**Product:** a high-torque digital servo, standard size, for steering radio-controlled cars.

**Who needs it and why**
- Keen drivers who buy from our online shop and fit it themselves.
- Returns come from stripped gears, vague centring, water and rough handling in the post.
- A premium product: reliability comes before unit cost.

**Must fit**
- Chassis opening 41 x 21 mm
- Rubber grommets on a 48 x 10 mm pattern, in open 4.3 mm holes
- Standard 23-tooth output, 5.8 mm across, M3 centre screw
- Three-way receiver plug, 2.54 mm pitch, 0.64 mm pins, good for 3 A
- Supply 4.8 to 6 V; neutral at a 1.5 ms pulse

**Targets at 6 V**
- Stall torque 12 kg cm (1.18 N m)
- 60 degrees in 0.12 s or less, unloaded
- Holds 0.25 N m without a pause, inside a closed car body
- Travel at least 75 degrees each way; stalling against the end must not break it
- Free play at the output no more than 1.2 degrees
- Arm included, with a link hole at 18.5 mm; it takes the 64 N stall pull there

**Size and mass**
- At most 32 mm below the mounting face and 20 mm above it, arm and screw included
- At most 70 g with lead and arm

**Surroundings**
- Splash, mud and dust; no immersion
- Survives a 1 m drop in its retail box
- The owner can reach the gears with a small screwdriver

**Volume and making**
- 10,000 a year
- We have a general small-mechanism shop with turning, milling, gear cutting, sheet metal, moulding, heat treatment and assembly. Suppliers cover castings, powder metal, extrusions, springs, finishing, motors, electronics and fasteners.

# The design

## What the steering asks

The output must give 1.18 N m and turn 500 degrees a second. The pull is 1.18 / 0.0185 = 64 N at the arm's outer hole. The plug limits the motor to 3 A.

I choose a 17 x 17 mm coreless motor: 8 mN m stalled, 21,000 rpm, 2 ohms, so 6 / 2 = 3 A. At 90% a mesh, four meshes pass 66%.

- Torque needs a ratio of at least 1.177 / (0.008 x 0.656) = 224.
- Speed allows at most 21,000 x 6 x 0.12 / 60 = 252.

The train is 247:1. It gives 1.30 N m and 511 degrees a second. At 225:1 the torque would be 1.18 N m, with no margin: 0.01 ohm on the way to the motor would already bring it down to 1.18 x 2 / 2.01 = 1.174.

## Folding 247:1 into a 39 mm case

| Choice | Alternative | Why it loses |
|---|---|---|
| Four meshes | Three | With 3.2:1 at the output, the others need 8.8:1 each. A 10-tooth pinion then needs a wheel of about 88 teeth, 22 mm across even at module 0.25; the opening is 21 mm |
| Two pins, first and third gear sharing one | A pin for each gear, in line | The centres add up to 36.75 mm; with the output wheel's 8.3 mm radius that is 45 mm, against 41 |
| Steel in the loaded meshes | Moulded gears | The last mesh sees about 324 MPa at the tooth root, far above any gear plastic |
| Aluminium middle section | All-plastic case | Heat would stay near the can instead of spreading round the case |
| Aluminium middle section | All-aluminium case | Bosses, tabs and seats would need much milling |
| Coreless motor | Iron-cored motor | Its heavier rotor is slower to reverse |

The motor stands at one end and the potentiometer under the output at the other. The second pin stands above the motor pinion, in a raised support that the second wheel's hollow dome covers.

| Mesh | Teeth | Module | Centres, mm |
|---|---|---|---|
| 1 | 10:56 | 0.25 | 8.25 |
| 2 | 11:49 | 0.3 | 9.0 |
| 3 | 11:34 | 0.4 | 9.0 |
| 4 | 10:32 | 0.5 | 10.5 |

Pinions are shifted +0.4 and wheels -0.4. This thickens the pinion roots and keeps the centres standard. The first mesh has module 0.25, since 9:46 at module 0.3 would make only 225:1 on the same centres.

## Teeth and bearings at a stall

The third pinion carries 0.45 N m at 2.5 mm, so 180 N. On 3.7 mm of face at module 0.5, with a form factor of 0.3, that is 324 MPa. The third mesh is worse: 73.5 N on 1.7 mm at module 0.4 makes 360 MPa. Both ask for hardened steel. The first mesh sees only 0.008 / 0.00125 = 6.4 N, so brass will do there.

The output runs in two 6 x 10 x 2.5 mm ball bearings, 8 mm apart. The arm's pull, 70 N at the full 1.30 N m, acts 8.5 mm above the upper one. With the tooth force added in its worst direction, the upper bearing takes about 200 N and the lower about 210 N. Their static rating is about 220 N, so little is left. The lower one sits inside the output gear on a boss of the gear deck, which saves height.

## Heat, angle and end stops

Holding 0.25 N m takes 1.5 mN m at the motor: 0.58 A, and 0.58² x 2 = 0.67 W of heat. The can is bonded into a 17.05 mm bore in the aluminium section with heat-conducting silicone. Four vee grooves on each long face turn 1.4 mm of surface into 2.0 mm each, about 16% more face.

A potentiometer reads the output through an acetal driver that is tight on both sides, so gear play stays outside the measurement. A magnetic sensor would not wear, but needs a magnet and a second board under the output.

The controller uses 90 degrees each way. A 2 mm steel pin in the output wheel meets shoulders in the cover at 95 degrees. A stall there gives 1.30 / 0.0065 = 200 N. On 1.65 mm of contact height that is about 61 MPa, and each shoulder is hollowed to the pin.

## Keeping mud out

The case has four sections and three joints. Each joint has a 0.6 mm O-ring in a 0.46 mm groove, squeezed 23%. The screws pass inside these rings, so each head has its own O-ring. Another seals the shaft, and a rubber grommet grips the lead.

## Pieces and how they are made

| Piece | Material | Process, and what it asks |
|---|---|---|
| Cover, deck, base | PA6-GF30 | Injection moulded; 0.6 degree draft, thin walls with local bosses |
| Heat sink | Aluminium 6063-T6 | Extruded, sawn, milled, anodised; one constant section |
| Output gear | Stainless steel 420 | Metal injection moulded, hardened, bearing seats ground; teeth, spline and pocket in one piece justify the tool |
| First, second, third pinions; second and third wheels | 16MnCr5 | Turned, hobbed, case-hardened, press seats ground; each wheel is separate from its pinion, so the hob runs out freely |
| Motor pinion, first wheel | Brass C360 | Turned, hobbed |
| Pin bushes | Brass C360 | Turned, reamed |
| Horn with hub ring | PA6-GF30, brass C360 | Moulded into a turned ring |
| Sensor driver | Acetal | Injection moulded |
| Lead grommet | Nitrile | Rubber moulded |
| Board | FR4 | Etched, placed, soldered |
| Pad, motor insulator | Foam, PET | Die-cut |

Bought: motor, potentiometer, bearings, needle-roller pins, stop pin, screws, toothed washer, O-rings, lead, plug and contacts.

## Lead and board

The board lies under the motor, whose two tags are soldered straight into it. A foam pad presses it up against the motor's insulator. Ledges 0.15 mm below its corners catch it in a knock. Three 1.4 mm wires leave low at the output end. The potentiometer's three wires have slack, so it can be screwed to the deck above the heat sink.

## Assembly and opening

1. Press the pinion on the motor. Slide the grommet over the lead's bare end, then solder lead, motor and potentiometer to the board and test the set.
2. Lay the set in the base. Lower the lowest seal and the heat sink over it, with silicone on the can.
3. Screw the potentiometer to the deck, seat the deck and drive the two motor screws.
4. Fit the centre pin, then the first, second, output and third gears, greased.
5. Fit the cover with its bearing, bushes and seals, and drive four 1.8 x 28 mm screws from below.
6. Press the horn on at neutral; fit its washer and screw.

To reach the gears, the owner removes the horn and the four case screws and lifts the cover. The shaft slides in the upper bearing.

## Check against the brief

- **Stall torque:** 1.30 N m calculated with the full 6 V at the motor. I allow lead, plug, bridge and shunt 0.15 ohm together, which leaves 1.295 x 2 / 2.15 = 1.20 N m against the 1.18 asked; to be tested. The controller cuts the current to 0.8 A after a second of stall, which leaves 0.35 N m.
- **Speed:** 60 / 511 = 0.117 s calculated, which leaves only 2% for drag in the gears and the shaft seal, and for the rotor's run-up from rest. That is 2.5 ms, and coreless rotors of this size usually lose more in the run-up, so from rest the target is probably missed. A motor of lower resistance, chopped at 3 A, would run up faster and keep its full stall torque despite the wiring, which allows a ratio nearer 225:1. This must be worked out from the rotor's inertia, then tested.
- **Holding 0.25 N m:** not shown. No heat sum supports the 0.3 N m rating; the winding's temperature in a closed body must be worked out from the motor's thermal data, then tested.
- **Travel:** met, 90 degrees each way against 75. Stalling on the stops is to be tested.
- **Free play:** the teeth alone give 0.5 degrees. With play in the bores I estimate 1.0; to be tested.
- **Stripped gears:** open. The tooth stresses above are for a steady stall; blows through the arm, and from the running rotor at the stops, come on top and must be calculated before release.
- **Arm and 64 N pull:** the arm and its 18.5 mm hole are met; the pull is to be tested. A stall through the 13 or 7.5 mm holes pulls 100 or 173 N and exceeds the bearings' static rating; the 16.2 mm hole, at 80 N, just reaches it. This stays unsolved until the arm loses these holes or the output gets larger bearings.
- **Opening:** met; the case is 39 x 20.4 mm over the ribs, and 39.8 mm long at the coves under the tabs, against 41 x 21 mm. The soft lead sleeve stands out 6.5 mm, so that end goes in first, tilted.
- **Mounting, spline, screw, plug:** met at the given sizes.
- **Heights:** met, 28.9 mm of 32 below the mounting face and 17.4 mm of 20 above it to the horn screw's head.
- **Mass:** met, about 60 g of 70.
- **Current:** 3 A at a stall, from 6 V across 2 ohms. On a quick reversal the controller must chop it to 3 A; to be tested.
- **Supply and neutral pulse:** to be tested. At 4.8 V, torque and speed fall by about a fifth.
- **Splash and dust; boxed drop:** to be tested.
- **Access to the gears:** met, five screws.
- **Cost:** not costed.

One more weak spot: the potentiometer's track wears. Its rated cycles must be compared with a keen driver's use; if they are too few, a magnetic sensor has to replace it.

design.py (build123d, millimetres) builds the pieces and their assembly, and ends with product, the parts list, where each made piece names the folder of its shop programs. Its other words: bodies: what moves as one, the first standing still; joins: how the copies of a body hold; joints: a tree, each at 0 in the pose drawn; stops: copies that meet at the end of a range; couples: gears, screws, belts and cables; cables: drawn only; order: each copy with the way it comes from, and how far; show: about six seconds of the product at work; stands: false if it is held, hung or bolted down; mounted: what a wall, door or bench holds; yearly: how many are made in a year; spec: the ratings, loads, sizes and flows of such a product; drives: what moves each axis; tools: tool points with their payload; tolerances: datums, sizes and fits that matter, by piece. Part 1 of 2:

FILE: design.py
"""High-torque digital RC servo, standard size: coreless motor, four metal spur meshes, 23-tooth output."""

from math import acos, cos, pi, radians, sin, tan

from build123d import *


# ---- Case. Its four sections share one origin, the middle of the base's underside; Z_ are heights above it.
CASE_L, CASE_W, CASE_R = 39, 20, 0.8
WALL = 1.2
ROOM_L, ROOM_W = CASE_L - 2 * WALL, CASE_W - 2 * WALL
SEAL_WALL, SINK_WALL = 1.7, 1.6  # of the base and the deck's skirt, which hold a seal groove, and of the heat sink that closes it
DRAFT = 0.6  # degrees
SEAM, BLEND_R = 0.15, 0.3  # bevel that marks the seams; outside edges of the mouldings
ROOT_R = 0.4  # inside corners of the mouldings
BURY = 0.4  # how far a boss reaches into the wall that carries it
Z_SINK, Z_DECK, Z_COVER = 4.6, 19.0, 24.7  # the three seams
Z_SHOULDER, Z_ROOF, Z_COLLAR = 32.0, 36.8, 37.4
LIFT = 7.3

# ---- Gear train, 247:1, greased: module, pinion teeth, wheel teeth, backlash; 1 degree of play at the horn
MESH_1, MESH_2, MESH_3, MESH_4 = (0.25, 10, 56, 0.06), (0.3, 11, 49, 0.05), (0.4, 11, 34, 0.04), (0.5, 10, 32, 0.05)
PRESSURE_ANGLE, SHIFT = 20, 0.4  # pinions are shifted out, wheels in
PINION_BACKLASH = 0.01  # the rest comes off the wheel's teeth


def centres(mesh):
    return mesh[0] * (mesh[1] + mesh[2]) / 2


def ratio(mesh):
    return mesh[2] / mesh[1]


def pinion_of(mesh):
    return mesh[0], mesh[1], SHIFT, PRESSURE_ANGLE, PINION_BACKLASH


def wheel_of(mesh):
    return mesh[0], mesh[2], -SHIFT, PRESSURE_ANGLE, round(mesh[3] - PINION_BACKLASH, 3)


def tip_d(gear):
    return gear[0] * (gear[1] + 2 + 2 * gear[2])


def root_d(gear):
    return tip_d(gear) - 4.5 * gear[0]


REDUCTION = ratio(MESH_1) * ratio(MESH_2) * ratio(MESH_3) * ratio(MESH_4)
X_OUT = -9.7
X_CENTRE = X_OUT + centres(MESH_4)
X_SECOND = X_CENTRE + centres(MESH_2)
X_MOTOR = X_CENTRE + centres(MESH_1)
TRAVEL, STOP_ANGLE = 90, 95  # each way from neutral: the controller's range, and the hard stops beyond it
GEAR_ROOM = 0.25  # between tooth tips and the case
SEAT_POSITION = 0.09  # zone of the deck's seats for motor, centre bush and second pin, which set the two fine meshes

# Pins and bushes
PIN_D, CENTRE_PIN_L, SECOND_PIN_L = 1.99, 12.8, 8.8  # 2 mm needle rollers, DIN 5402, of the smallest sort
GEAR_BORE = 2.03  # it closes a little as the wheel is pressed on; reamed before hardening and not honed, since no wheel is so small
PIN_SEAT_D = 1.97  # press fit of the second pin in the deck
BUSH_D, BUSH_L, BUSH_BORE, BUSH_GRIP, BUSH_BOSS_D = 4.0, 1.8, 2.0, 0.04, 6.2  # reamed to a push fit
BUSH_RELIEF = 0.3  # chamfer of the thrust face's rim: the third wheel's teeth pass under the second pin's bush
Z_LOWER_BUSH, Z_UPPER_BUSH, Z_SECOND_PIN = 21.9, 33.1, 25.9
END_PLAY = 0.05  # under each gear, with 0.1 over the top ones; gears that overlap stay 0.15 apart at the ends of their float
EDGE = 0.1  # broken edges of small turned pieces

# Compound gears: face of the wheel, face of the pinion, bored or ground hole that takes the pinion's spigot
FIRST_FACE, FIRST_PINION_FACE, FIRST_SEAT = 1.2, 2.1, 2.75
SECOND_FACE, SECOND_PINION_FACE, SECOND_SEAT = 1.4, 2.1, 3.47
THIRD_FACE, THIRD_PINION_FACE, THIRD_SEAT = 1.7, 4.2, 3.97
PRESS = 0.02
FIRST_SEAT_BAND, THIRD_SEAT_BAND, SPIGOT_BAND = "JS7", "JS6", "js6"  # the two short press fits are held evenly about their sizes, so that they stay tight
DOME_D, DOME_BORE, DOME_H, DOME_TOP = 9.4, 7.6, 5.6, 2.4  # the second wheel's dome clears the pin's support
MOTOR_PINION_FACE, MOTOR_PINION_BORE = 2.0, 1.45
Z_MOTOR_PINION, Z_SECOND = 23.1, 25.3
Z_FIRST = Z_LOWER_BUSH + BUSH_L + END_PLAY
Z_THIRD = Z_FIRST + FIRST_FACE + FIRST_PINION_FACE + END_PLAY

# Output gear and its two MR106 ball bearings
BEARING_BORE, BEARING_D, BEARING_W = 6, 10, 2.5
BEARING_INNER_D, BEARING_OUTER_BORE = 7.1, 8.8
STEEL_SEAT_D, NYLON_SEAT_D = 9.99, 9.96  # press fits of the outer rings
JOURNAL_D, OUT_FLOAT = 5.99, 0.2  # the shaft slides in the upper bearing, so that the cover lifts off and never loads the balls
Z_LOWER_BEARING, Z_UPPER_BEARING = 25.4, 33.4
Z_OUT_WHEEL, OUT_FACE, OUT_COLLAR_D = 27.1, 3.7, 12
SHOULDER_D, RELIEF_D, RELIEF_H = 6.5, 8.6, 0.2  # each shoulder touches one ring only
SPLINE_TEETH, SPLINE_D, SPLINE_ROOT_D, SPLINE_LAND = 23, 5.8, 5.2, 0.1  # the 23-tooth servo spline; it passes clear through the shaft seal
SPLINE_GRIP, SPLINE_NOSE = 0.02, 0.4  # the horn's socket is tight by so much a side; chamfer of the shaft's end
Z_SPLINE, Z_SHAFT_TOP = 38.8, 42.3
HORN_THREAD, HORN_THREAD_L, HORN_DRILL, HORN_DRILL_L = 3, 6.0, 2.5, 7.5
STOP_D, STOP_HOLE, STOP_L, STOP_RADIUS, STOP_PROUD, STOP_BOSS_D = 2.0, 1.95, 5.0, 6.5, 2.2, 3.5

# Acetal driver, tight in the output gear's pocket and on the potentiometer's blade, so that the sensor follows without play
DRIVER_L, DRIVER_W, DRIVER_H, DRIVER_R, SLOT_L = 5.2, 3.4, 2.1, 0.8, 3.4
DRIVER_GRIP, BLADE_GRIP = 0.06, 0.04
Z_DRIVER = Z_LOWER_BEARING + BEARING_W + RELIEF_H

# ---- Case screws, pegs and seals
SCREW_X, SCREW_Y = 16.95, 7.45
CORNERS = [(sx * SCREW_X, sy * SCREW_Y) for sx in (-1, 1) for sy in (-1, 1)]
SCREW_D, SCREW_HEAD_D, SCREW_HEAD_H, CASE_SCREW_L = 1.8, 4.0, 1.3, 28
SCREW_CLEAR, SCREW_PILOT, CORNER_BOSS_R = 2.0, 1.55, 1.95
PEGS, PEG_HOLE, PEG_D, PEG_H, PEG_BOSS_D = [(1.2, -7.6), (1.2, 7.6)], 1.8, 1.65, 1.4, 3.0
CORD, SEAL_DEPTH, SEAL_WIDTH = 0.6, 0.46, 0.75  # O-ring cord and its grooves: 23% squeeze, 82% fill
SEAL_R = 1.35  # a case seal is stretched 4% round its groove's inner wall, which passes the screws at this radius
SHAFT_SEAL_D, SHAFT_SEAL_H, SHAFT_HOLE = 7.05, 0.7, 6.2  # 12% squeeze

# ---- Gear cover
TAB_SPAN, TAB_W, TAB_T, TAB_R, Z_TAB = 53, 18, 2.5, 2.2, 28.9
MOUNT_X, MOUNT_Y, MOUNT_D, MOUNT_MOUTH = 48, 10, 4.3, 2.6  # standard servo mounting, 48 x 10
GUSSET_W, GUSSET_L, GUSSET_H = 1.4, 5.5, 0.6
BOSS_D, BOSS_R, COLLAR_D = 18.4, 0.6, 13
RAMP_W, RAMP_END, Z_RAMP_END, RAMP_ANGLE = 16.6, 18.5, 33.9, 7
HUMP_W, HUMP_END, HUMP_BEVEL = 14, 13.3, 48
Z_CEILING, RAMP_WALL = 31.2, 1.0
HOUSING_D, Z_HOUSING, PILOT_DEPTH = 12.4, 33.5, 5.9
STOP_FACE, STOP_BLOCK_T, STOP_CORE_D, STOP_CORES = 0.8, 4.1, 1.4, [(3.4, -6.8), (3.4, 6.8)]  # the two shoulders, from the output's axis
CRADLE_D = 2.1  # each shoulder is hollowed to the stop pin, which spreads the 200 N of a stall

# ---- Gear deck, inside
Z_FLOOR_UNDER, Z_FLOOR = 22.2, 23.5
LIP_T, LIP_H, SIDE_LIP_L, END_LIP_L, END_LIP_PITCH = 0.85, 2.0, 28, 2.2, 7.6  # the lips guide the cover before the pins reach its bushes
LIP_LEAD, LIP_ANGLE = 1.1, 20
PLINTH_D, Z_PLINTH = 12, 24.7  # spreads the lower bearing's side load into the floor
TOWER_D, Z_TOWER, POST_D, PINION_ROOM_D, Z_PINION_ROOM = 7.0, 26.4, 4.8, 4.4, 25.3
NOSE_SEAT_D, MOTOR_PAD_D = 8.2, 4.0
PILOT_PLAY = 0.02  # of the motor's nose and the potentiometer's bush in their seats
MOTOR_ROOM_D = 17.1  # where the can passes the walls of deck and base
WELL_T, WELL_H, POT_BOSS_D = 1.0, 2.0, 4.0

# ---- Heat sink
RIB_COUNT, RIB_PITCH, RIB_W, RIB_H, RIB_L = 5, 2.7, 1.3, 0.2, 37.4
RIB_BAND = (RIB_COUNT - 1) * RIB_PITCH + RIB_W
Z_RIBS = [(Z_SINK + Z_DECK + side * RIB_BAND) / 2 for side in (-1, 1)]
GROOVE_DEPTH = (RIB_PITCH - RIB_W) / 2  # a 90 degree vee
Z_GROOVES = [Z_RIBS[0] + RIB_W + GROOVE_DEPTH + k * RIB_PITCH for k in range(RIB_COUNT - 1)]
CHANNEL_D, CHANNEL_POST = 2.2, 2.4
X_SENSOR_ROOM, END_ROOM_L, SINK_R = -0.5, 3.2, 0.25
MOTOR_BORE = 17.05  # a slip fit on the can, which is bonded in with heat-conducting silicone
LEAD_IN = 0.3

# ---- Base
BASE_FLOOR, BASE_CHAMFER = 0.9, 0.4
HEAD_NOTCH_R, Z_HEAD = 2.2, 1.4
LEDGE_R, Z_LEDGE = 3.1, 2.9  # they lie 0.15 under the board's corners, and catch it in a knock

# ---- Motor, potentiometer and board
MOTOR_D, MOTOR_L, Z_MOTOR_FACE = 17, 17, 21.1
MOTOR_SHAFT_D, MOTOR_NOSE_D, MOTOR_NOSE_H = 1.5, 6, 1.0
MOTOR_SCREWS, MOTOR_THREAD, MOTOR_THREAD_L, MOTOR_SCREW_L, MOTOR_SCREW_CLEAR = [(0, -5.5), (0, 5.5)], 1.6, 2.6, 4, 1.8
MOTOR_TAGS, TAG_D, TAG_L, TAG_HOLE = [(3.5, -3.2), (3.5, 3.2)], 0.9, 1.7, 1.1
MOTOR_RPM, MOTOR_STALL, MOTOR_OHMS, MESH_EFFICIENCY = 21000, 0.008, 2.0, 0.9  # at 6 V; N m
POT_D, POT_H, POT_BUSH_D, POT_BUSH_H, POT_SHAFT_D = 11, 4.3, 4.4, 0.9, 3.0
POT_EARS, POT_EAR_D, POT_EAR_T, POT_SCREW_L = [(5.4, -5.4), (5.4, 5.4)], 4.2, 0.8, 5
POT_LUGS, POT_LUG_L = [(x, -3.6) for x in (-2, 0, 2)], 2.0
POT_SHAFT_L, POT_BLADE_L, POT_BLADE_T = 8.0, 2.3, 1.5
Z_POT = 22.0  # its front face: it bears on its ears alone
Z_POT_EARS = Z_POT - POT_H + POT_EAR_T
INSULATOR_D, INSULATOR_BORE, INSULATOR_T = 16.4, 10.4, 0.25  # keeps the motor's can off the board's copper
BOARD_L, BOARD_W, BOARD_T, BOARD_GAP, BOARD_R = 35.2, 16.2, 0.8, 0.2, 1
Z_BOARD = Z_MOTOR_FACE - MOTOR_L - INSULATOR_T - BOARD_T
LEAD_PADS, LEAD_HOLE = [(-12.4, y) for y in (-2.2, 0, 2.2)], 0.9  # signal, plus, ground
SENSOR_PADS, SENSOR_HOLE = [(X_OUT + x, -6.9) for x, _ in POT_LUGS], 0.6  # ground, wiper, 3.3 V
X_BOARD_END = -14.6  # it stops short of the grommet, to let the lead in
PAD_L, PAD_W, PAD_T, PAD_R, X_PAD = 6, 15.4, 1.5, 1, 8.8  # the bridge's transistors squeeze it by 30%: it holds the board against the motor

# ---- Horn
HORN_L, HORN_W, HORN_T, HORN_R, Z_HORN = 43, 13.5, 2.5, 5.5, 41.9
HORN_HOLES = [(side * r, 0) for side in (-1, 1) for r in (7.5, 13, 18.5)] + [(15.8, 3.6)]
HORN_HOLE_D = 1.6
RING_D, RING_BORE, RING_H = 10.6, 9.0, 2.9
RING_KEY = 0.3  # the ring is moulded in, and the hub's end flares into this chamfer
LOCK_D, LOCK_T, LOCK_TEETH = 6, 0.4, 8  # toothed washer, DIN 6797 A
HORN_RECESS_D, HORN_WEB, HORN_SCREW_L, HORN_SCREW_CLEAR = 7.4, 1.2, 6, 3.2

# ---- Lead, grommet and plug
WIRE_D, SENSOR_WIRE_D, SENSOR_BEND_R, Z_LEAD = 1.4, 0.7, 2.4, 2.3
SENSOR_LANES, Y_SENSOR_LOOP = (-12.4, -11.4, -10.4), 4.0  # the sensor wires' slack lies beside the capacitor
GROMMET_L, GROMMET_W, GROMMET_H = 6.5, 5.9, 2.8
GROMMET_RIBS, GROMMET_RIB_W, GROMMET_RIB_H = (2.0, 2.9, 3.8, 6.2), 0.5, 0.2
NOTCH_W, FLANGE_W, FLANGE_T = 6.4, 8.2, 0.8
GROMMET_SQUEEZE, GROMMET_BORE, GROMMET_SLIT = 0.4, 1.25, 0.5  # it is larger than its notch and smaller than the lead, which it seals and grips
PLUG_L, PLUG_W, PLUG_T, PLUG_PITCH = 14, 7.9, 2.6, 2.54  # servo plug, for 0.64 square pins
PLUG_CELL, PLUG_NOSE, PLUG_WINDOW, PLUG_WINDOW_L, CONTACT_L = 1.8, 0.8, 7.2, 1.6, 10.2
TONGUE_L, TONGUE_SLIT = 3.6, 0.2  # a sprung tongue behind each window latches its contact
PLUG_BEVEL, PLUG_LEAN = 0.5, 60
Z_PLUG = PLUG_W / 2 * sin(radians(PLUG_LEAN)) + (PLUG_T / 2 - PLUG_BEVEL) * cos(radians(PLUG_LEAN))
PLUG_PLACE = Location((-0.4, -13.0, Z_PLUG), (PLUG_LEAN, 0, 0))

BOTTOM = (Align.CENTER, Align.CENTER, Align.MIN)
TOP = (Align.CENTER, Align.CENTER, Align.MAX)
CUT = Mode.SUBTRACT


# ---- Sketches that several pieces use
def level(z):
    return Plane.XY.offset(z)


def discs(d, z, places=((0, 0),), x=0):
    with BuildSketch(level(z)) as sketch:
        with Locations(*[(x + px, py) for px, py in places]):
            Circle(d / 2)
    return sketch.sketch


def slab(length, width, radius, z, places=((0, 0),)):
    with BuildSketch(level(z)) as sketch:
        with Locations(*places):
            RectangleRounded(length, width, radius)
    return sketch.sketch


def corner_blocks(radius, z, reach=BURY - WALL):
    """Round towards the middle of the case, about each case screw; they end at reach beyond its outside."""
    with BuildSketch(level(z)) as sketch:
        with Locations((SCREW_X - radius, SCREW_Y - radius)):
            Rectangle(CASE_L / 2 + reach - SCREW_X + radius, CASE_W / 2 + reach - SCREW_Y + radius, align=Align.MIN)
        fillet(sketch.vertices().sort_by_distance((0, 0, 0))[0], radius)
        mirror(about=Plane.YZ)
        mirror(about=Plane.XZ)
    return sketch.sketch


def peg_bosses(z):
    with BuildSketch(level(z)) as sketch:
        x, y = PEGS[1]
        with Locations((x, y - PEG_BOSS_D / 2)):
            Rectangle(PEG_BOSS_D, ROOM_W / 2 + BURY - y + PEG_BOSS_D / 2, align=(Align.CENTER, Align.MIN))
        fillet(sketch.vertices().group_by(Axis.Y)[0], PEG_BOSS_D / 2 - 0.3)
        mirror(about=Plane.XZ)
    return sketch.sketch


def seal_groove(z):
    with BuildSketch(level(z)) as sketch:
        for r, mode in ((SEAL_R + SEAL_WIDTH, Mode.ADD), (SEAL_R, CUT)):
            RectangleRounded(2 * (SCREW_X + r), 2 * (SCREW_Y + r), r, mode=mode)
    return sketch.sketch


def teeth(gear, z=0):
    """Involute teeth, the first one on +x. gear: module, teeth, shift, pressure angle, backlash."""
    module, count, shift, angle, backlash = gear
    angle = radians(angle)
    base, tip, root = module * count / 2 * cos(angle), tip_d(gear) / 2, root_d(gear) / 2
    start = max(base, root)
    pitch_half = (pi / 2 + 2 * shift * tan(angle) - backlash / module) / count

    def flank(r, side, turn):
        roll = acos(min(base / r, 1))
        a = turn + side * (pitch_half + tan(angle) - angle - tan(roll) + roll)
        return r * cos(a), r * sin(a)

    def polar(r, a):
        return r * cos(a), r * sin(a)

    with BuildSketch(level(z)) as sketch:
        with BuildLine():
            for k in range(count):
                turn, step = 2 * pi * k / count, 2 * pi / count
                ThreePointArc(*[flank(r, -1, turn) for r in (start, (start + tip) / 2, tip)])
                ThreePointArc(flank(tip, -1, turn), polar(tip, turn), flank(tip, 1, turn))
                ThreePointArc(*[flank(r, 1, turn) for r in (tip, (start + tip) / 2, start)])
                ThreePointArc(flank(start, 1, turn), polar(root, turn + step / 2), flank(start, -1, turn + step))
        make_face()
    return sketch.sketch


def spline(z, grip=0):
    """The serration that carries the horn."""
    with BuildSketch(level(z)) as sketch:
        corners = []
        for k in range(2 * SPLINE_TEETH):
            r, turn = (SPLINE_ROOT_D if k % 2 else SPLINE_D) / 2 - grip, pi * k / SPLINE_TEETH
            corners += [(r * cos(a), r * sin(a)) for a in (turn - SPLINE_LAND / 2 / r, turn + SPLINE_LAND / 2 / r)]
        Polygon(*corners, align=None)
    return sketch.sketch


# ---- Case
def room(z_mouth, z_end, wall):
    """The hollow of a moulded section, drafted, and rounded where the walls meet its floor or ceiling."""
    with BuildPart() as part:
        extrude(slab(CASE_L - 2 * wall, CASE_W - 2 * wall, CASE_R, z_mouth), abs(z_end - z_mouth), dir=(0, 0, z_end - z_mouth), taper=DRAFT)
        fillet(part.faces().sort_by_distance((0, 0, z_end))[0].edges(), ROOT_R)
    return part.part


def roof_edges(part):
    """Where the faces that look up meet the upright ones."""
    roof = [edge for face in part.faces() if face.normal_at().Z > 0.5 for edge in face.edges()]
    return [edge for edge in roof if roof.count(edge) == 1]


def ramp(inset, z):
    """The sloping roof over the gears, or with an inset the room under it."""
    with BuildPart() as part:
        extrude(slab(RAMP_END - inset - X_OUT, RAMP_W - 2 * inset, CASE_R, z, [((RAMP_END - inset + X_OUT) / 2, 0)]), Z_ROOF - inset * WALL / RAMP_WALL - z, taper=DRAFT)
        slope = radians(RAMP_ANGLE)
        split(bisect_by=Plane((RAMP_END, 0, Z_RAMP_END - inset), z_dir=(sin(slope), 0, cos(slope))), keep=Keep.BOTTOM)
        if inset:
            extrude(corner_blocks(CORNER_BOSS_R, z), Z_ROOF - z, mode=CUT)
        else:
            fillet(roof_edges(part), BLEND_R)
    return part.part


def hump(inset, z):
    """The flat top over the gear pins with its bevelled end, or with an inset the room under it."""
    with BuildPart() as part:
        end = RAMP_END - WALL - inset
        extrude(slab(end - X_OUT, HUMP_W - 2 * inset, CASE_R, z, [((end + X_OUT) / 2, 0)]), Z_ROOF - inset - z, taper=DRAFT)
        slope = radians(HUMP_BEVEL)
        split(bisect_by=Plane((HUMP_END, 0, Z_ROOF), z_dir=(sin(slope), 0, cos(slope))).offset(-inset), keep=Keep.BOTTOM)
        if inset:
            extrude(corner_blocks(CORNER_BOSS_R, z), Z_ROOF - z, mode=CUT)
        else:
            fillet(roof_edges(part), BLEND_R)
    return part.part


def tab_plate():
    """Both tabs, with rounded top edges, and a cove where each meets the case's end."""
    with BuildPart() as part:
        extrude(slab(TAB_SPAN, TAB_W, TAB_R, Z_TAB), TAB_T, taper=DRAFT)
        fillet(roof_edges(part), BLEND_R)
        with BuildSketch(Plane.XZ):
            with Locations((0, Z_TAB + TAB_T)):
                Rectangle(CASE_L + 2 * (ROOT_R - EDGE), ROOT_R - EDGE, align=(Align.CENTER, Align.MIN))
            with Locations(*[(side * (CASE_L / 2 + ROOT_R - EDGE), Z_TAB + TAB_T + ROOT_R) for side in (-1, 1)]):
                Circle(ROOT_R, mode=CUT)
        extrude(amount=TAB_W / 2 - 2 * BLEND_R, both=True)
    return part.part


def make_gear_cover():
    tabs = tab_plate()
    outer = [ramp(0, Z_SHOULDER), hump(0, Z_SHOULDER)]
    inner = [ramp(RAMP_WALL, Z_CEILING), hump(WALL, Z_CEILING)]
    gear_room = room(Z_COVER, Z_CEILING, WALL)
    out, pins = [(X_OUT, 0)], [(X_CENTRE, 0), (X_SECOND, 0)]
    z_under_roof, z_seat = Z_ROOF - WALL, Z_UPPER_BEARING + BEARING_W
    cradles = [(-STOP_RADIUS * cos(radians(STOP_ANGLE)) - (CRADLE_D - STOP_D) / 2, side * STOP_RADIUS * sin(radians(STOP_ANGLE))) for side in (-1, 1)]
    with BuildPart() as cover:
        # skirt, drafted both ways from the tabs' underside
        extrude(slab(CASE_L, CASE_W, CASE_R, Z_TAB), Z_TAB - Z_COVER, dir=(0, 0, -1), taper=DRAFT)
        extrude(slab(CASE_L, CASE_W, CASE_R, Z_TAB), Z_SHOULDER - Z_TAB, taper=DRAFT)
        chamfer(cover.edges().group_by(Axis.Z)[0], SEAM)
        # mounting tabs with their open holes and gussets
        add(tabs)
        roots = cover.edges().filter_by(Axis.Y).filter_by_position(Axis.Z, Z_TAB - EDGE, Z_TAB + EDGE).filter_by_position(Axis.X, -CASE_L / 2 - EDGE, CASE_L / 2 + EDGE)
        fillet(roots, ROOT_R)
        with BuildSketch(level(Z_TAB)):
            with GridLocations(MOUNT_X, MOUNT_Y, 2, 2):
                Circle(MOUNT_D / 2)
            with GridLocations(TAB_SPAN, MOUNT_Y, 2, 2):
                Rectangle(TAB_SPAN - MOUNT_X, MOUNT_MOUTH)
        extrude(amount=TAB_T, mode=CUT)
        with BuildSketch(Plane.XZ):
            foot = CASE_L / 2 - BURY
            Polygon((foot, Z_TAB + TAB_T), (foot + GUSSET_L, Z_TAB + TAB_T), (foot, Z_TAB + TAB_T + GUSSET_H), align=None)
            mirror(about=Plane.YZ)
        extrude(amount=GUSSET_W / 2, both=True)
        # round boss, collar, sloping roof and flat top
        extrude(discs(BOSS_D, Z_SHOULDER, out), Z_ROOF - Z_SHOULDER, taper=DRAFT)
        fillet(cover.edges().group_by(Axis.Z)[-1], BOSS_R)
        add(outer)
        extrude(discs(COLLAR_D, Z_ROOF, out), Z_COLLAR - Z_ROOF, taper=30)
        # gear room and corner bosses
        add(gear_room, mode=CUT)
        extrude(corner_blocks(CORNER_BOSS_R, Z_CEILING), Z_CEILING - Z_COVER, dir=(0, 0, -1), taper=DRAFT)
        extrude(discs(tip_d(wheel_of(MESH_4)) + 2 * GEAR_ROOM, Z_COVER, out), Z_CEILING - Z_COVER, taper=DRAFT, mode=CUT)
        extrude(discs(BOSS_D - 2 * WALL, Z_CEILING, out), z_under_roof - Z_CEILING, taper=DRAFT, mode=CUT)
        add(inner, mode=CUT)
        # bearing housing, bush bosses and the two shoulders that stop the output
        extrude(discs(HOUSING_D, z_under_roof, out), z_under_roof - Z_HOUSING, dir=(0, 0, -1), taper=DRAFT)
        extrude(discs(BUSH_BOSS_D, z_under_roof + BURY, pins), z_under_roof + BURY - Z_UPPER_BUSH - EDGE, dir=(0, 0, -1), taper=DRAFT)
        with BuildSketch(level(Z_CEILING)):
            with Locations((X_OUT + STOP_FACE, BEARING_D / 2 + LEAD_IN)):
                Rectangle(STOP_BLOCK_T, (RAMP_W - BEARING_D) / 2 - 2 * LEAD_IN, align=Align.MIN)
            mirror(about=Plane.XZ)
        extrude(amount=z_under_roof - Z_CEILING)
        extrude(discs(CRADLE_D, Z_CEILING, cradles, X_OUT), Z_HOUSING - Z_CEILING, mode=CUT)
        extrude(discs(STOP_CORE_D, Z_CEILING, STOP_CORES, X_OUT), z_under_roof - Z_CEILING - LEAD_IN, taper=DRAFT, mode=CUT)
        # seats of the bearing, the shaft seal and the bushes; pilot holes of the case screws
        extrude(discs(NYLON_SEAT_D, Z_HOUSING, out), z_seat - Z_HOUSING, mode=CUT)
        extrude(discs(NYLON_SEAT_D + 2 * LEAD_IN, Z_HOUSING, out), LEAD_IN, taper=45, mode=CUT)
        extrude(discs(RELIEF_D, z_seat, out), EDGE, mode=CUT)
        extrude(discs(SHAFT_SEAL_D, z_seat + EDGE, out), SHAFT_SEAL_H, mode=CUT)
        extrude(discs(SHAFT_HOLE, z_seat, out), Z_COLLAR - z_seat, mode=CUT)
        extrude(discs(BUSH_D - BUSH_GRIP, Z_UPPER_BUSH, pins), BUSH_L, mode=CUT)
        extrude(discs(BUSH_D + LEAD_IN, Z_UPPER_BUSH + EDGE, pins), LEAD_IN, taper=35, mode=CUT)
        extrude(discs(SCREW_PILOT, Z_COVER, CORNERS), PILOT_DEPTH, taper=DRAFT / 2, mode=CUT)
        extrude(discs(SCREW_CLEAR, Z_COVER, CORNERS), LEAD_IN, taper=45, mode=CUT)
    return cover.part


def first_wheel_room(z):
    return discs(tip_d(wheel_of(MESH_1)) + 2 * GEAR_ROOM, z, x=X_CENTRE)


def lips():
    """They stand inside the cover's walls, and their outer faces lead it in."""
    with BuildPart() as part:
        extrude(slab(ROOM_L - EDGE, ROOM_W - EDGE, CASE_R, Z_COVER), LIP_H - LIP_LEAD, taper=DRAFT)
        extrude(part.faces().sort_by(Axis.Z)[-1], LIP_LEAD, taper=LIP_ANGLE)
        with BuildSketch(level(Z_COVER)):
            with GridLocations(0, ROOM_W - EDGE, 1, 2):
                Rectangle(SIDE_LIP_L, 2 * LIP_T)
            with GridLocations(ROOM_L - EDGE, END_LIP_PITCH, 2, 2):
                Rectangle(2 * LIP_T, END_LIP_L)
        extrude(amount=LIP_H, taper=DRAFT, mode=Mode.INTERSECT)
    return part.part


def make_gear_deck():
    out, motor, second = [(X_OUT, 0)], [(X_MOTOR, 0)], [(X_SECOND, 0)]
    down = (0, 0, -1)
    z_post = Z_SECOND + DOME_H - DOME_TOP - END_PLAY
    z_spigot = Z_LOWER_BEARING + BEARING_W - RELIEF_H
    under_room, cover_lips = room(Z_DECK, Z_FLOOR_UNDER, SEAL_WALL), lips()
    with BuildPart() as deck:
        extrude(slab(CASE_L, CASE_W, CASE_R, Z_COVER), Z_COVER - Z_DECK, dir=down, taper=DRAFT)
        # top: sunken floor, corner pads and the lips that locate the cover
        extrude(slab(ROOM_L - 2 * LIP_T - EDGE, ROOM_W - 2 * LIP_T - EDGE, CASE_R, Z_FLOOR), Z_COVER - Z_FLOOR, mode=CUT)
        extrude(corner_blocks(CORNER_BOSS_R, Z_FLOOR), Z_COVER - Z_FLOOR)
        add(cover_lips)
        # boss for the lower bearing; raised support of the second pin, over the motor pinion
        extrude(discs(PLINTH_D, Z_FLOOR, out), Z_PLINTH - Z_FLOOR, taper=30)
        extrude(discs(SHOULDER_D, Z_FLOOR, out), Z_LOWER_BEARING - Z_FLOOR)
        extrude(discs(BEARING_BORE, Z_LOWER_BEARING, out), z_spigot - Z_LOWER_BEARING - LEAD_IN)
        extrude(discs(BEARING_BORE, z_spigot - LEAD_IN, out), LEAD_IN, taper=30)
        extrude(discs(TOWER_D, Z_FLOOR, second), Z_TOWER - Z_FLOOR, taper=3)
        extrude(discs(POST_D, Z_TOWER, second), z_post - Z_TOWER, taper=DRAFT)
        extrude(first_wheel_room(Z_FLOOR), z_post - Z_FLOOR, mode=CUT)
        # underside: room, corner bosses and the pegs that enter the heat sink
        add(under_room, mode=CUT)
        extrude(discs(MOTOR_ROOM_D, Z_DECK, motor), Z_MOTOR_FACE + EDGE - Z_DECK, taper=DRAFT, mode=CUT)
        extrude(corner_blocks(CORNER_BOSS_R, Z_FLOOR_UNDER), Z_FLOOR_UNDER - Z_DECK, dir=down, taper=DRAFT)
        extrude(peg_bosses(Z_FLOOR_UNDER), Z_FLOOR_UNDER - Z_DECK, dir=down, taper=DRAFT)
        extrude(discs(PEG_D, Z_DECK, PEGS), PEG_H - LEAD_IN, dir=down)
        extrude(discs(PEG_D, Z_DECK - PEG_H + LEAD_IN, PEGS), LEAD_IN, dir=down, taper=30)
        # seat of the motor and boss of the centre bush
        with BuildSketch(level(Z_MOTOR_FACE)):
            with Locations(*motor):
                Circle(NOSE_SEAT_D / 2)
                SlotCenterToCenter(2 * MOTOR_SCREWS[1][1], MOTOR_PAD_D, rotation=90)
            with Locations((X_CENTRE, 0)):
                Circle(BUSH_BOSS_D / 2)
        extrude(amount=Z_FLOOR_UNDER - Z_MOTOR_FACE)
        # well and screw bosses of the potentiometer
        extrude(discs(POT_D + 2 * WELL_T + EDGE, Z_FLOOR_UNDER, out), WELL_H, dir=down, taper=DRAFT)
        extrude(discs(POT_BOSS_D, Z_FLOOR_UNDER, POT_EARS, X_OUT), Z_FLOOR_UNDER - Z_POT_EARS, dir=down, taper=DRAFT)
        extrude(discs(POT_D + 2 * EDGE, Z_POT_EARS, out), Z_FLOOR_UNDER - Z_POT_EARS, taper=DRAFT, mode=CUT)
        extrude(discs(SCREW_PILOT, Z_POT_EARS, POT_EARS, X_OUT), Z_FLOOR - Z_POT_EARS, taper=DRAFT / 2, mode=CUT)
        # holes, seats and seal grooves
        extrude(discs(POT_BUSH_D + PILOT_PLAY, Z_FLOOR_UNDER, out), POT_BUSH_H + EDGE, mode=CUT)
        extrude(discs(POT_BUSH_D + LEAD_IN, Z_FLOOR_UNDER, out), LEAD_IN, taper=35, mode=CUT)
        extrude(discs(POT_SHAFT_D + 4 * EDGE, Z_FLOOR_UNDER, out), z_spigot - Z_FLOOR_UNDER, taper=DRAFT, mode=CUT)
        extrude(discs(MOTOR_NOSE_D + PILOT_PLAY, Z_MOTOR_FACE, motor), MOTOR_NOSE_H + EDGE, mode=CUT)
        extrude(discs(MOTOR_NOSE_D + 2 * LEAD_IN, Z_MOTOR_FACE, motor), LEAD_IN, taper=45, mode=CUT)
        extrude(discs(PINION_ROOM_D, Z_MOTOR_FACE, motor), Z_PINION_ROOM - Z_MOTOR_FACE, taper=DRAFT, mode=CUT)
        extrude(discs(MOTOR_SCREW_CLEAR, Z_MOTOR_FACE, MOTOR_SCREWS, X_MOTOR), Z_FLOOR - Z_MOTOR_FACE, mode=CUT)
        extrude(discs(BUSH_D - BUSH_GRIP, Z_LOWER_BUSH, x=X_CENTRE), BUSH_L, mode=CUT)
        extrude(discs(BUSH_D + LEAD_IN, Z_FLOOR, x=X_CENTRE), LEAD_IN, dir=down, taper=35, mode=CUT)
        extrude(discs(PIN_SEAT_D, Z_SECOND_PIN, second), z_post - Z_SECOND_PIN, mode=CUT)
        extrude(discs(PIN_D + LEAD_IN, z_post, second), LEAD_IN, dir=down, taper=35, mode=CUT)
        extrude(discs(SCREW_CLEAR + EDGE, Z_DECK, CORNERS), Z_COVER - Z_DECK, taper=DRAFT, mode=CUT)
        extrude(seal_groove(Z_DECK), SEAL_DEPTH, mode=CUT)
        extrude(seal_groove(Z_COVER - SEAL_DEPTH), SEAL_DEPTH, mode=CUT)
    return deck.part


def heat_sink_section(bore, z=0):
    """The extruded section, without its ribs: sensor room, motor pocket, end room and four open screw channels."""
    x_end = CASE_L / 2 - SINK_WALL
    with BuildSketch() as rooms:
        with Locations((X_SENSOR_ROOM, 0)):
            Rectangle(x_end + X_SENSOR_ROOM, 2 * (SCREW_Y - CHANNEL_POST), align=(Align.MAX, Align.CENTER))
            Rectangle(SCREW_X - CHANNEL_POST + X_SENSOR_ROOM, CASE_W - 2 * SINK_WALL, align=(Align.MAX, Align.CENTER))
        with Locations((x_end, 0)):
            Rectangle(END_ROOM_L, 2 * (SCREW_Y - CHANNEL_POST), align=(Align.MAX, Align.CENTER))
        with GridLocations(2 * SCREW_X, 0, 2, 1):
            Rectangle(2 * (x_end - SCREW_X), 2 * SCREW_Y)
        with Locations(*CORNERS):
            Circle(CHANNEL_D / 2)
        with Locations((X_MOTOR, 0)):
            Circle(bore / 2)
        fillet(rooms.vertices().filter_by(lambda v: abs(v.Y) > 1 and (v.X < X_SENSOR_ROOM + EDGE or abs(v.Y) > SCREW_Y - CHANNEL_POST + EDGE)), SINK_R)
    with BuildSketch(level(z)) as section:
        RectangleRounded(CASE_L, CASE_W, CASE_R)
        add(rooms.sketch, mode=CUT)
    return section.sketch


def make_heat_sink():
    with BuildPart() as sink:
        extrude(heat_sink_section(MOTOR_BORE, Z_SINK), Z_DECK - Z_SINK)
        chamfer([edge for face in sink.faces().filter_by(Axis.Z) for edge in face.outer_wire().edges()], SEAM)
        # a raised band on each long face, which the grooves part into five ribs
        with BuildSketch(Plane.YZ):
            face, crest = CASE_W / 2, CASE_W / 2 + RIB_H
            Polygon((face, Z_RIBS[0] - RIB_H), (crest, Z_RIBS[0]), (crest, Z_RIBS[1]), (face, Z_RIBS[1] + RIB_H), align=None)
            mirror(about=Plane.YZ)
        extrude(amount=RIB_L / 2, both=True)
        with BuildSketch(Plane.YZ):
            with Locations(*[(side * crest, z) for side in (-1, 1) for z in Z_GROOVES]):
                RegularPolygon(GROOVE_DEPTH, 4)
        extrude(amount=CASE_L, both=True, mode=CUT)
        extrude(discs(MOTOR_BORE + 2 * LEAD_IN, Z_SINK, x=X_MOTOR), LEAD_IN, taper=45, mode=CUT)
        extrude(discs(PEG_HOLE, Z_SINK, PEGS), Z_DECK - Z_SINK, mode=CUT)
    return sink.part


def make_base():
    down = (0, 0, -1)
    board_room = room(Z_SINK, BASE_FLOOR, SEAL_WALL)
    with BuildPart() as base:
        extrude(slab(CASE_L, CASE_W, CASE_R, Z_SINK), Z_SINK, dir=down, taper=DRAFT)
        chamfer(base.edges().group_by(Axis.Z)[0], BASE_CHAMFER)
        add(board_room, mode=CUT)
        extrude(discs(MOTOR_ROOM_D, Z_SINK, x=X_MOTOR), Z_SINK - Z_BOARD - BOARD_T, dir=down, taper=DRAFT, mode=CUT)
        # ledges under the board; corner bosses, and pegs that enter the heat sink
        extrude(corner_blocks(LEDGE_R, BASE_FLOOR), Z_LEDGE - BASE_FLOOR, taper=DRAFT)
        extrude(corner_blocks(CORNER_BOSS_R, Z_LEDGE), Z_SINK - Z_LEDGE, taper=DRAFT)
        extrude(peg_bosses(BASE_FLOOR), Z_SINK - BASE_FLOOR, taper=DRAFT)
        extrude(discs(PEG_D, Z_SINK, PEGS), PEG_H - LEAD_IN)
        extrude(discs(PEG_D, Z_SINK + PEG_H - LEAD_IN, PEGS), LEAD_IN, taper=30)
        # corner notches for the screw heads, with seats for their O-rings
        extrude(corner_blocks(HEAD_NOTCH_R, 0, reach=1), Z_HEAD, taper=DRAFT, mode=CUT)
        extrude(discs(SCREW_D + 2 * SEAL_WIDTH, Z_HEAD, CORNERS), SEAL_DEPTH, mode=CUT)
        extrude(discs(SCREW_CLEAR, Z_HEAD, CORNERS), Z_SINK - Z_HEAD, mode=CUT)
        # notch for the lead's grommet, and the seal groove
        with Locations((-(CASE_L - SEAL_WALL) / 2, 0, BASE_FLOOR)):
            Box(2 * SEAL_WALL, NOTCH_W, Z_SINK, align=BOTTOM, mode=CUT)
        extrude(seal_groove(Z_SINK - SEAL_DEPTH), SEAL_DEPTH, mode=CUT)
    return base.part


def across(x):
    return Plane((x, 0, Z_LEAD), x_dir=(0, 1, 0), z_dir=(1, 0, 0))


def lead_passage(x):
    """It follows the three wires and the webs between them."""
    with BuildSketch(across(x)) as sketch:
        with GridLocations(WIRE_D, 0, 3, 1):
            Circle(GROMMET_BORE / 2)
        Rectangle(2 * WIRE_D, GROMMET_SLIT)
    return sketch.sketch


def lead_mouth():
    """The funnel in the sleeve's end, where the bare end of the lead goes in."""
    with BuildPart() as mouth:
        with BuildSketch(across(-CASE_L / 2 - GROMMET_L)):
            SlotCenterToCenter(2 * WIRE_D, GROMMET_BORE + 2 * LEAD_IN)
        extrude(amount=2 * LEAD_IN, taper=30)
    return mouth.part


def make_lead_grommet():
    """Origin as for the case. The block is squeezed into the base's notch, and the ribbed sleeve guards the lead."""
    x_face, mouth = -CASE_L / 2, lead_mouth()
    with BuildPart() as grommet:
        with Locations((x_face, 0, BASE_FLOOR)):
            Box(SEAL_WALL, NOTCH_W + GROMMET_SQUEEZE, Z_SINK + GROMMET_SQUEEZE - BASE_FLOOR, align=(Align.MIN, Align.CENTER, Align.MIN))
        with Locations((x_face + SEAL_WALL, 0, BASE_FLOOR)):
            Box(FLANGE_T, FLANGE_W, Z_SINK - SEAL_DEPTH - BASE_FLOOR, align=(Align.MIN, Align.CENTER, Align.MIN))
        with BuildSketch(across(x_face)):
            RectangleRounded(FLANGE_W, 2 * (Z_LEAD - BASE_CHAMFER), CASE_R)
        extrude(amount=-FLANGE_T)
        with BuildSketch(across(x_face)):
            SlotOverall(GROMMET_W, GROMMET_H)
        extrude(amount=-GROMMET_L)
        with BuildSketch(*[across(x_face - x) for x in GROMMET_RIBS]):
            SlotOverall(GROMMET_W + 2 * GROMMET_RIB_H, GROMMET_H + 2 * GROMMET_RIB_H)
        extrude(amount=GROMMET_RIB_W / 2, both=True)
        extrude(lead_passage(x_face), GROMMET_L + 1, both=True, mode=CUT)
        add(mouth, mode=CUT)
        extrude(seal_groove(Z_SINK - SEAL_DEPTH), SEAL_DEPTH + GROMMET_SQUEEZE, mode=CUT)
    return grommet.part


# ---- Gears
def make_wheel(mesh, face, seat):
    with BuildPart() as wheel:
        extrude(teeth(wheel_of(mesh)), face)
        extrude(discs(seat, 0), face, mode=CUT)
    return wheel.part


def make_pinion(mesh, face, seat, spigot):
    """The teeth stand on the spigot that is pressed into the wheel."""
    with BuildPart() as pinion:
        Cylinder((seat + PRESS) / 2, spigot, align=BOTTOM)
        chamfer(pinion.edges().sort_by(Axis.Z)[0], EDGE)
        extrude(teeth(pinion_of(mesh), spigot), face)
        extrude(discs(GEAR_BORE, 0), spigot + face, mode=CUT)
    return pinion.part


def make_motor_pinion():
    with BuildPart() as pinion:
        extrude(teeth(pinion_of(MESH_1)), MOTOR_PINION_FACE)
        extrude(discs(MOTOR_PINION_BORE, 0), MOTOR_PINION_FACE, mode=CUT)
    return pinion.part


def make_first_wheel():
    return make_wheel(MESH_1, FIRST_FACE, FIRST_SEAT)


def make_first_pinion():
    return make_pinion(MESH_2, FIRST_PINION_FACE, FIRST_SEAT, FIRST_FACE)


def make_second_wheel():
    with BuildPart() as wheel:
        Cylinder(DOME_D / 2, DOME_H, align=BOTTOM)
        chamfer(wheel.edges().sort_by(Axis.Z)[-1], LEAD_IN)
        extrude(teeth(wheel_of(MESH_2)), SECOND_FACE)
        extrude(discs(DOME_BORE, 0), DOME_H - DOME_TOP, mode=CUT)
        extrude(discs(SECOND_SEAT, 0), DOME_H, mode=CUT)
    return wheel.part


def make_second_pinion():
    return make_pinion(MESH_3, SECOND_PINION_FACE, SECOND_SEAT, DOME_TOP)


def make_third_wheel():
    return make_wheel(MESH_3, THIRD_FACE, THIRD_SEAT)


def make_third_pinion():
    return make_pinion(MESH_4, THIRD_PINION_FACE, THIRD_SEAT, THIRD_FACE)


def out_z(z):
    """A height in the case, as a height on the output gear, whose origin is the mouth of its bearing recess."""
    return z - Z_LOWER_BEARING


def make_output_gear(stock=0):
    """With stock: as moulded, before the bearing seats are ground and the thread is cut."""
    top, z_wheel_top, z_journal = out_z(Z_SHAFT_TOP), out_z(Z_OUT_WHEEL) + OUT_FACE, out_z(Z_UPPER_BEARING) - OUT_FLOAT
    with BuildPart() as gear:
        extrude(discs(OUT_COLLAR_D, 0), out_z(Z_OUT_WHEEL))
        extrude(teeth(wheel_of(MESH_4), out_z(Z_OUT_WHEEL)), OUT_FACE)
        extrude(discs(STOP_BOSS_D, out_z(Z_OUT_WHEEL), x=-STOP_RADIUS), OUT_FACE)  # round the stop pin, where no tooth ever meshes
        extrude(discs(SHOULDER_D, z_wheel_top), z_journal - z_wheel_top)
        fillet(gear.edges().filter_by(GeomType.CIRCLE).filter_by(lambda e: abs(e.radius - SHOULDER_D / 2) < 1e-3).sort_by(Axis.Z)[0], BLEND_R)
        extrude(discs(JOURNAL_D + 3 * stock, z_journal), out_z(Z_SPLINE) - LEAD_IN - z_journal, taper=DRAFT * bool(stock))
        extrude(discs(JOURNAL_D, out_z(Z_SPLINE) - LEAD_IN), LEAD_IN, taper=15)
        extrude(spline(out_z(Z_SPLINE)), Z_SHAFT_TOP - Z_SPLINE)
        with BuildSketch(Plane.XZ):
            rim = SPLINE_D / 2
            Polygon((rim - SPLINE_NOSE, top), (rim + SPLINE_NOSE, top - 2 * SPLINE_NOSE), (rim + SPLINE_NOSE, top), align=None)
        revolve(axis=Axis.Z, mode=CUT)
        # recess for the lower bearing, pocket for the sensor's driver, hole for the stop pin
        extrude(discs(STEEL_SEAT_D - 2 * stock, 0), BEARING_W, mode=CUT)
        extrude(discs(STEEL_SEAT_D + 2 * LEAD_IN, 0), LEAD_IN + stock, taper=45, mode=CUT)
        extrude(discs(RELIEF_D, BEARING_W), RELIEF_H, mode=CUT)
        extrude(slab(DRIVER_L - DRIVER_GRIP, DRIVER_W - DRIVER_GRIP, DRIVER_R - DRIVER_GRIP / 2, out_z(Z_DRIVER)), DRIVER_H, mode=CUT)
        extrude(slab(DRIVER_L + LEAD_IN, DRIVER_W + LEAD_IN, DRIVER_R + LEAD_IN / 2, out_z(Z_DRIVER)), LEAD_IN, taper=35, mode=CUT)
        extrude(discs(STOP_HOLE, z_wheel_top, x=-STOP_RADIUS), STOP_PROUD - STOP_L, mode=CUT)
        if stock:
            extrude(discs(HORN_DRILL - 4 * stock, top), HORN_THREAD_L - 1, dir=(0, 0, -1), taper=DRAFT, mode=CUT)
        else:
            # M3 for the horn screw
            with Locations((0, 0, top)):
                Hole(HORN_THREAD / 2, HORN_THREAD_L)
                Hole(HORN_DRILL / 2, HORN_DRILL_L)
    return gear.part


def make_sensor_driver():
    """Origin: the middle of its underside. The slot grips the blade's flats, and leaves it room lengthwise."""
    slot_w = POT_BLADE_T - BLADE_GRIP
    with BuildPart() as driver:
        extrude(slab(DRIVER_L, DRIVER_W, DRIVER_R, 0), DRIVER_H)
        chamfer(driver.edges().group_by(Axis.Z)[-1], 2 * EDGE)
        extrude(slab(SLOT_L, slot_w, 2 * EDGE, 0), DRIVER_H, mode=CUT)
        extrude(slab(SLOT_L + 2 * LEAD_IN, slot_w + 2 * LEAD_IN, 2 * EDGE + LEAD_IN, 0), LEAD_IN, taper=45, mode=CUT)
    return driver.part


def make_pin_bush():
    """Its outside is knurled. The countersunk mouth, at the origin, faces the gears."""
    with BuildPart() as bush:
        Cylinder(BUSH_D / 2, BUSH_L, align=BOTTOM)
        chamfer(bush.edges().sort_by(Axis.Z)[-1], 2 * EDGE)
        chamfer(bush.edges().sort_by(Axis.Z)[0], BUSH_RELIEF)
        extrude(discs(BUSH_BORE, 0), BUSH_L, mode=CUT)
        extrude(discs(BUSH_BORE + 2 * LEAD_IN, 0), LEAD_IN, taper=45, mode=CUT)
    return bush.part


# ---- Horn
def make_horn():
    """Origin: the middle of the arm's underside."""
    z_socket = Z_SHAFT_TOP - Z_HORN
    with BuildPart() as horn:
        extrude(slab(HORN_L, HORN_W, HORN_R, 0), HORN_T, taper=1)
        fillet(horn.edges().group_by(Axis.Z)[-1], LEAD_IN)
        extrude(discs(RING_BORE, 0), -RING_H)
        extrude(discs(RING_BORE + 2 * RING_KEY, -RING_H), RING_KEY, taper=45)
        extrude(spline(-RING_H, SPLINE_GRIP), RING_H + z_socket, mode=CUT)
        extrude(discs(SPLINE_D + 2 * LEAD_IN, -RING_H), 2 * LEAD_IN, taper=45, mode=CUT)
        extrude(discs(HORN_RECESS_D, HORN_T), HORN_T - z_socket - HORN_WEB, dir=(0, 0, -1), taper=5, mode=CUT)
        extrude(discs(HORN_SCREW_CLEAR, 0), HORN_T, mode=CUT)
        extrude(discs(HORN_HOLE_D, 0, HORN_HOLES), HORN_T, mode=CUT)
    return horn.part


def make_hub_ring():
    with BuildPart() as ring:
        Cylinder(RING_D / 2, RING_H, align=BOTTOM)
        chamfer(ring.edges().sort_by(Axis.Z)[-1], EDGE)
        extrude(discs(RING_BORE, 0), RING_H, mode=CUT)
        extrude(discs(RING_BORE + 2 * RING_KEY, RING_H), RING_KEY, dir=(0, 0, -1), taper=45, mode=CUT)
    return ring.part


# ---- Board, its pad and its insulator
def board_outline():
    with BuildSketch() as outline:
        Rectangle(BOARD_L, BOARD_W)
        add(corner_blocks(CORNER_BOSS_R + BOARD_GAP, 0), mode=CUT)
        # notches for the base's peg bosses
        (x_peg, y_peg), notch = PEGS[1], PEG_BOSS_D + 2 * BOARD_GAP
        with Locations((x_peg, -ROOM_W / 2), (x_peg, ROOM_W / 2)):
            RectangleRounded(notch, notch + ROOM_W - 2 * y_peg, BOARD_R, mode=CUT)
        split(bisect_by=Plane.YZ.offset(X_BOARD_END))
    return outline.sketch


def make_board():
    with BuildPart() as board:
        extrude(board_outline(), BOARD_T)
        extrude(discs(TAG_HOLE, 0, MOTOR_TAGS, X_MOTOR), BOARD_T, mode=CUT)
        extrude(discs(LEAD_HOLE, 0, LEAD_PADS), BOARD_T, mode=CUT)
        extrude(discs(SENSOR_HOLE, 0, SENSOR_PADS), BOARD_T, mode=CUT)
    return board.part


def make_insulating_pad():
    with BuildPart() as pad:
        extrude(slab(PAD_L, PAD_W, PAD_R, 0), PAD_T)
    return pad.part


def make_motor_insulator():
    with BuildPart() as insulator:
        Cylinder(INSULATOR_D / 2, INSULATOR_T, align=BOTTOM)
        extrude(discs(INSULATOR_BORE, 0), INSULATOR_T, mode=CUT)
    return insulator.part

# ---- Bought units
def make_motor():
    """Origin: the middle of the front face."""
    with BuildPart() as can:
        Cylinder(MOTOR_D / 2, MOTOR_L, align=TOP)
        chamfer(can.edges().filter_by(GeomType.CIRCLE), LEAD_IN)
        Cylinder(MOTOR_NOSE_D / 2, MOTOR_NOSE_H, align=BOTTOM)
        extrude(discs(TAG_D, -MOTOR_L, MOTOR_TAGS), -TAG_L)
        extrude(discs(MOTOR_THREAD, 0, MOTOR_SCREWS), -MOTOR_THREAD_L, mode=CUT)
        extrude(discs(MOTOR_SHAFT_D + EDGE / 2, MOTOR_NOSE_H), -MOTOR_L, mode=CUT)
    return can.part


def make_motor_shaft():
    z_tail, z_tip = MOTOR_NOSE_H - MOTOR_L + EDGE, Z_MOTOR_PINION + MOTOR_PINION_FACE - Z_MOTOR_FACE
    with BuildPart() as shaft:
        extrude(discs(MOTOR_SHAFT_D, z_tail), z_tip - z_tail)
        chamfer(shaft.edges().sort_by(Axis.Z)[-1], EDGE)
    return shaft.part


def make_potentiometer():
    """Origin: the middle of the front face."""
    with BuildPart() as pot:
        Cylinder(POT_D / 2, POT_H, align=TOP)
        Cylinder(POT_BUSH_D / 2, POT_BUSH_H, align=BOTTOM)
        with BuildSketch(level(-POT_H)):
            for ear in POT_EARS:
                SlotCenterPoint((ear[0] / 2, ear[1] / 2), ear, POT_EAR_D)
            with Locations(*POT_EARS):
                Circle(SCREW_CLEAR / 2, mode=CUT)
        extrude(amount=POT_EAR_T)
        with Locations(*[(x, y, -POT_H) for x, y in POT_LUGS]):
            Box(1.0, 0.3, POT_LUG_L, align=TOP)
        extrude(discs(POT_SHAFT_D + EDGE / 2, POT_BUSH_H), -POT_H, mode=CUT)
    return pot.part


def make_potentiometer_shaft():
    z_tail, z_blade = POT_BUSH_H - POT_H + EDGE, POT_SHAFT_L - POT_BLADE_L
    with BuildPart() as shaft:
        extrude(discs(POT_SHAFT_D, z_tail), z_blade - z_tail)
        with BuildSketch(level(z_blade)):
            Circle(POT_SHAFT_D / 2)
            Rectangle(POT_SHAFT_D, POT_BLADE_T, mode=Mode.INTERSECT)
        extrude(amount=POT_BLADE_L)
        chamfer(shaft.edges().group_by(Axis.Z)[-1], 2 * EDGE)
    return shaft.part


def make_bearing_inner():
    with BuildPart() as ring:
        Cylinder(BEARING_INNER_D / 2, BEARING_W, align=BOTTOM)
        extrude(discs(BEARING_BORE, 0), BEARING_W, mode=CUT)
        chamfer(ring.edges().filter_by(GeomType.CIRCLE), EDGE)
    return ring.part


def make_bearing_outer():
    """The outer ring, with the room of the balls and their cage."""
    with BuildPart() as ring:
        Cylinder(BEARING_D / 2, BEARING_W, align=BOTTOM)
        chamfer(ring.edges().filter_by(GeomType.CIRCLE), EDGE)
        extrude(discs(BEARING_INNER_D + EDGE, 0), BEARING_W, mode=CUT)
        extrude(discs(BEARING_OUTER_BORE, 0), RELIEF_H, mode=CUT)
        extrude(discs(BEARING_OUTER_BORE, BEARING_W), -RELIEF_H, mode=CUT)
    return ring.part


def make_pin(d, length):
    with BuildPart() as pin:
        Cylinder(d / 2, length, align=BOTTOM)
        chamfer(pin.edges().filter_by(GeomType.CIRCLE), 1.5 * EDGE)
    return pin.part


def make_screw(d, length, head_d, head_h):
    """Pan head with a cross recess. Origin: under the head; the shank points down."""
    with BuildPart() as screw:
        Cylinder(head_d / 2, head_h, align=BOTTOM)
        fillet(screw.edges().sort_by(Axis.Z)[-1], head_h / 2)
        Cylinder(d / 2, length, align=TOP)
        chamfer(screw.edges().sort_by(Axis.Z)[0], d / 8)
        for plane in (Plane.XZ, Plane.YZ):
            with BuildSketch(plane):
                Polygon((-d / 2, head_h), (-d / 6, head_h / 4), (d / 6, head_h / 4), (d / 2, head_h), align=None)
            extrude(amount=d / 9, both=True, mode=CUT)
    return screw.part


def make_lock_washer():
    """As it lies pressed flat."""
    with BuildPart() as washer:
        with BuildSketch():
            Circle(LOCK_D / 2)
            Circle(HORN_SCREW_CLEAR / 2, mode=CUT)
            with PolarLocations(LOCK_D / 2, LOCK_TEETH):
                Rectangle(LOCK_D / 4, 2 * LOCK_T, mode=CUT)
        extrude(amount=LOCK_T)
    return washer.part


def make_o_ring(bore, cord):
    with BuildPart() as ring:
        Torus((bore + cord) / 2, cord / 2)
    return ring.part


def make_case_seal():
    """An O-ring, as it lies stretched round its groove's inner wall."""
    r = SEAL_R + CORD / 2
    with BuildPart() as seal:
        path = slab(2 * (SCREW_X + r), 2 * (SCREW_Y + r), r, 0).wire()
        with BuildSketch(Plane(path @ 0, z_dir=path % 0)):
            Circle(CORD / 2)
        sweep(path=path)
    return seal.part


def make_plug():
    """Origin: the middle of the wire end; the latch windows face +z."""
    rear = (Align.MIN, Align.CENTER, Align.CENTER)
    with BuildPart() as plug:
        Box(PLUG_L, PLUG_W, PLUG_T, align=rear)
        chamfer(plug.edges().filter_by(Axis.X).group_by(Axis.Z)[0], PLUG_BEVEL)  # the two bevels key the plug
        with GridLocations(0, PLUG_PITCH, 1, 3):
            Box(PLUG_L - PLUG_NOSE, PLUG_CELL, PLUG_CELL - EDGE, align=rear, mode=CUT)
            Box(PLUG_L, 0.9, 0.9, align=rear, mode=CUT)
            with Locations((PLUG_WINDOW, 0, PLUG_T / 2)):
                Box(PLUG_WINDOW_L, PLUG_CELL, PLUG_T, align=rear, mode=CUT)
                with GridLocations(0, PLUG_CELL - TONGUE_SLIT, 1, 2):
                    Box(TONGUE_L, TONGUE_SLIT, PLUG_T, align=(Align.MAX, Align.CENTER, Align.CENTER), mode=CUT)
    return plug.part


def make_contact():
    rear = (Align.MIN, Align.CENTER, Align.CENTER)
    with BuildPart() as contact:
        Box(CONTACT_L, PLUG_CELL, PLUG_CELL - EDGE, align=rear)
        with Locations((PLUG_WINDOW - PLUG_L + PLUG_NOSE + CONTACT_L, 0, PLUG_T / 4)):
            Box(PLUG_WINDOW_L - 2 * EDGE, PLUG_CELL - 4 * EDGE, PLUG_T / 2 - 2 * EDGE, align=rear)  # latch
        with Locations((CONTACT_L / 3, 0, 0)):
            Box(CONTACT_L, 0.64, 0.64, align=rear, mode=CUT)
    return contact.part


def at(x, y, z, turn=0, flip=False):
    """A place in the case."""
    return Location((x, y, LIFT + z), (180 * flip, 0, turn))


HALF_TOOTH = 18  # of a ten-tooth pinion: it turns a gap to its wheel
X_CONTACT = PLUG_L - PLUG_NOSE - CONTACT_L

if __name__ == "__main__":
    bush, seal = make_pin_bush(), make_case_seal()
    inner, outer = make_bearing_inner(), make_bearing_outer()
    case_screw = make_screw(SCREW_D, CASE_SCREW_L, SCREW_HEAD_D, SCREW_HEAD_H)
    sensor_screw = make_screw(SCREW_D, POT_SCREW_L, SCREW_HEAD_D, SCREW_HEAD_H)
    motor_screw = make_screw(MOTOR_THREAD, MOTOR_SCREW_L, 3.2, 1.3)
    screw_seal, contact = make_o_ring(SCREW_D, CORD), make_contact()
    assembly = Compound(children=[
        at(0, 0, 0) * make_gear_cover(),  # Gear cover-1
        at(0, 0, 0) * make_gear_deck(),  # Gear deck-1
        at(0, 0, 0) * make_heat_sink(),  # Heat sink-1
        at(0, 0, 0) * make_base(),  # Base-1
        at(0, 0, 0) * make_lead_grommet(),  # Lead grommet-1
        *[at(0, 0, z) * seal for z in (Z_SINK - SEAL_DEPTH / 2, Z_DECK + SEAL_DEPTH / 2, Z_COVER - SEAL_DEPTH / 2)],  # Case seal
        *[at(x, y, Z_HEAD, flip=True) * case_screw for x, y in CORNERS],  # Case screw
        *[at(x, y, Z_HEAD + SEAL_DEPTH / 2) * screw_seal for x, y in CORNERS],  # Screw seal
        at(X_MOTOR, 0, Z_MOTOR_FACE) * make_motor(),  # Motor-1
        at(X_MOTOR, 0, Z_MOTOR_FACE) * make_motor_shaft(),  # Motor shaft-1
        *[at(X_MOTOR + x, y, Z_FLOOR) * motor_screw for x, y in MOTOR_SCREWS],  # Motor screw
        at(X_MOTOR, 0, Z_MOTOR_PINION, HALF_TOOTH) * make_motor_pinion(),  # Motor pinion-1
        at(X_CENTRE, 0, Z_FIRST) * make_first_wheel(),  # First wheel-1
        at(X_CENTRE, 0, Z_FIRST) * make_first_pinion(),  # First pinion-1
        at(X_SECOND, 0, Z_SECOND) * make_second_wheel(),  # Second wheel-1
        at(X_SECOND, 0, Z_SECOND + DOME_H - DOME_TOP) * make_second_pinion(),  # Second pinion-1
        at(X_CENTRE, 0, Z_THIRD + THIRD_PINION_FACE) * make_third_wheel(),  # Third wheel-1
        at(X_CENTRE, 0, Z_THIRD + THIRD_PINION_FACE + THIRD_FACE, HALF_TOOTH, flip=True) * make_third_pinion(),  # Third pinion-1
        at(X_OUT, 0, Z_LOWER_BEARING) * make_output_gear(),  # Output gear-1
        at(X_OUT, 0, Z_DRIVER) * make_sensor_driver(),  # Sensor driver-1
        at(X_OUT - STOP_RADIUS, 0, Z_OUT_WHEEL + OUT_FACE + STOP_PROUD - STOP_L) * make_pin(STOP_D, STOP_L),  # Stop pin-1
        at(X_CENTRE, 0, Z_LOWER_BUSH) * make_pin(PIN_D, CENTRE_PIN_L),  # Centre pin-1
        at(X_SECOND, 0, Z_SECOND_PIN) * make_pin(PIN_D, SECOND_PIN_L),  # Second pin-1
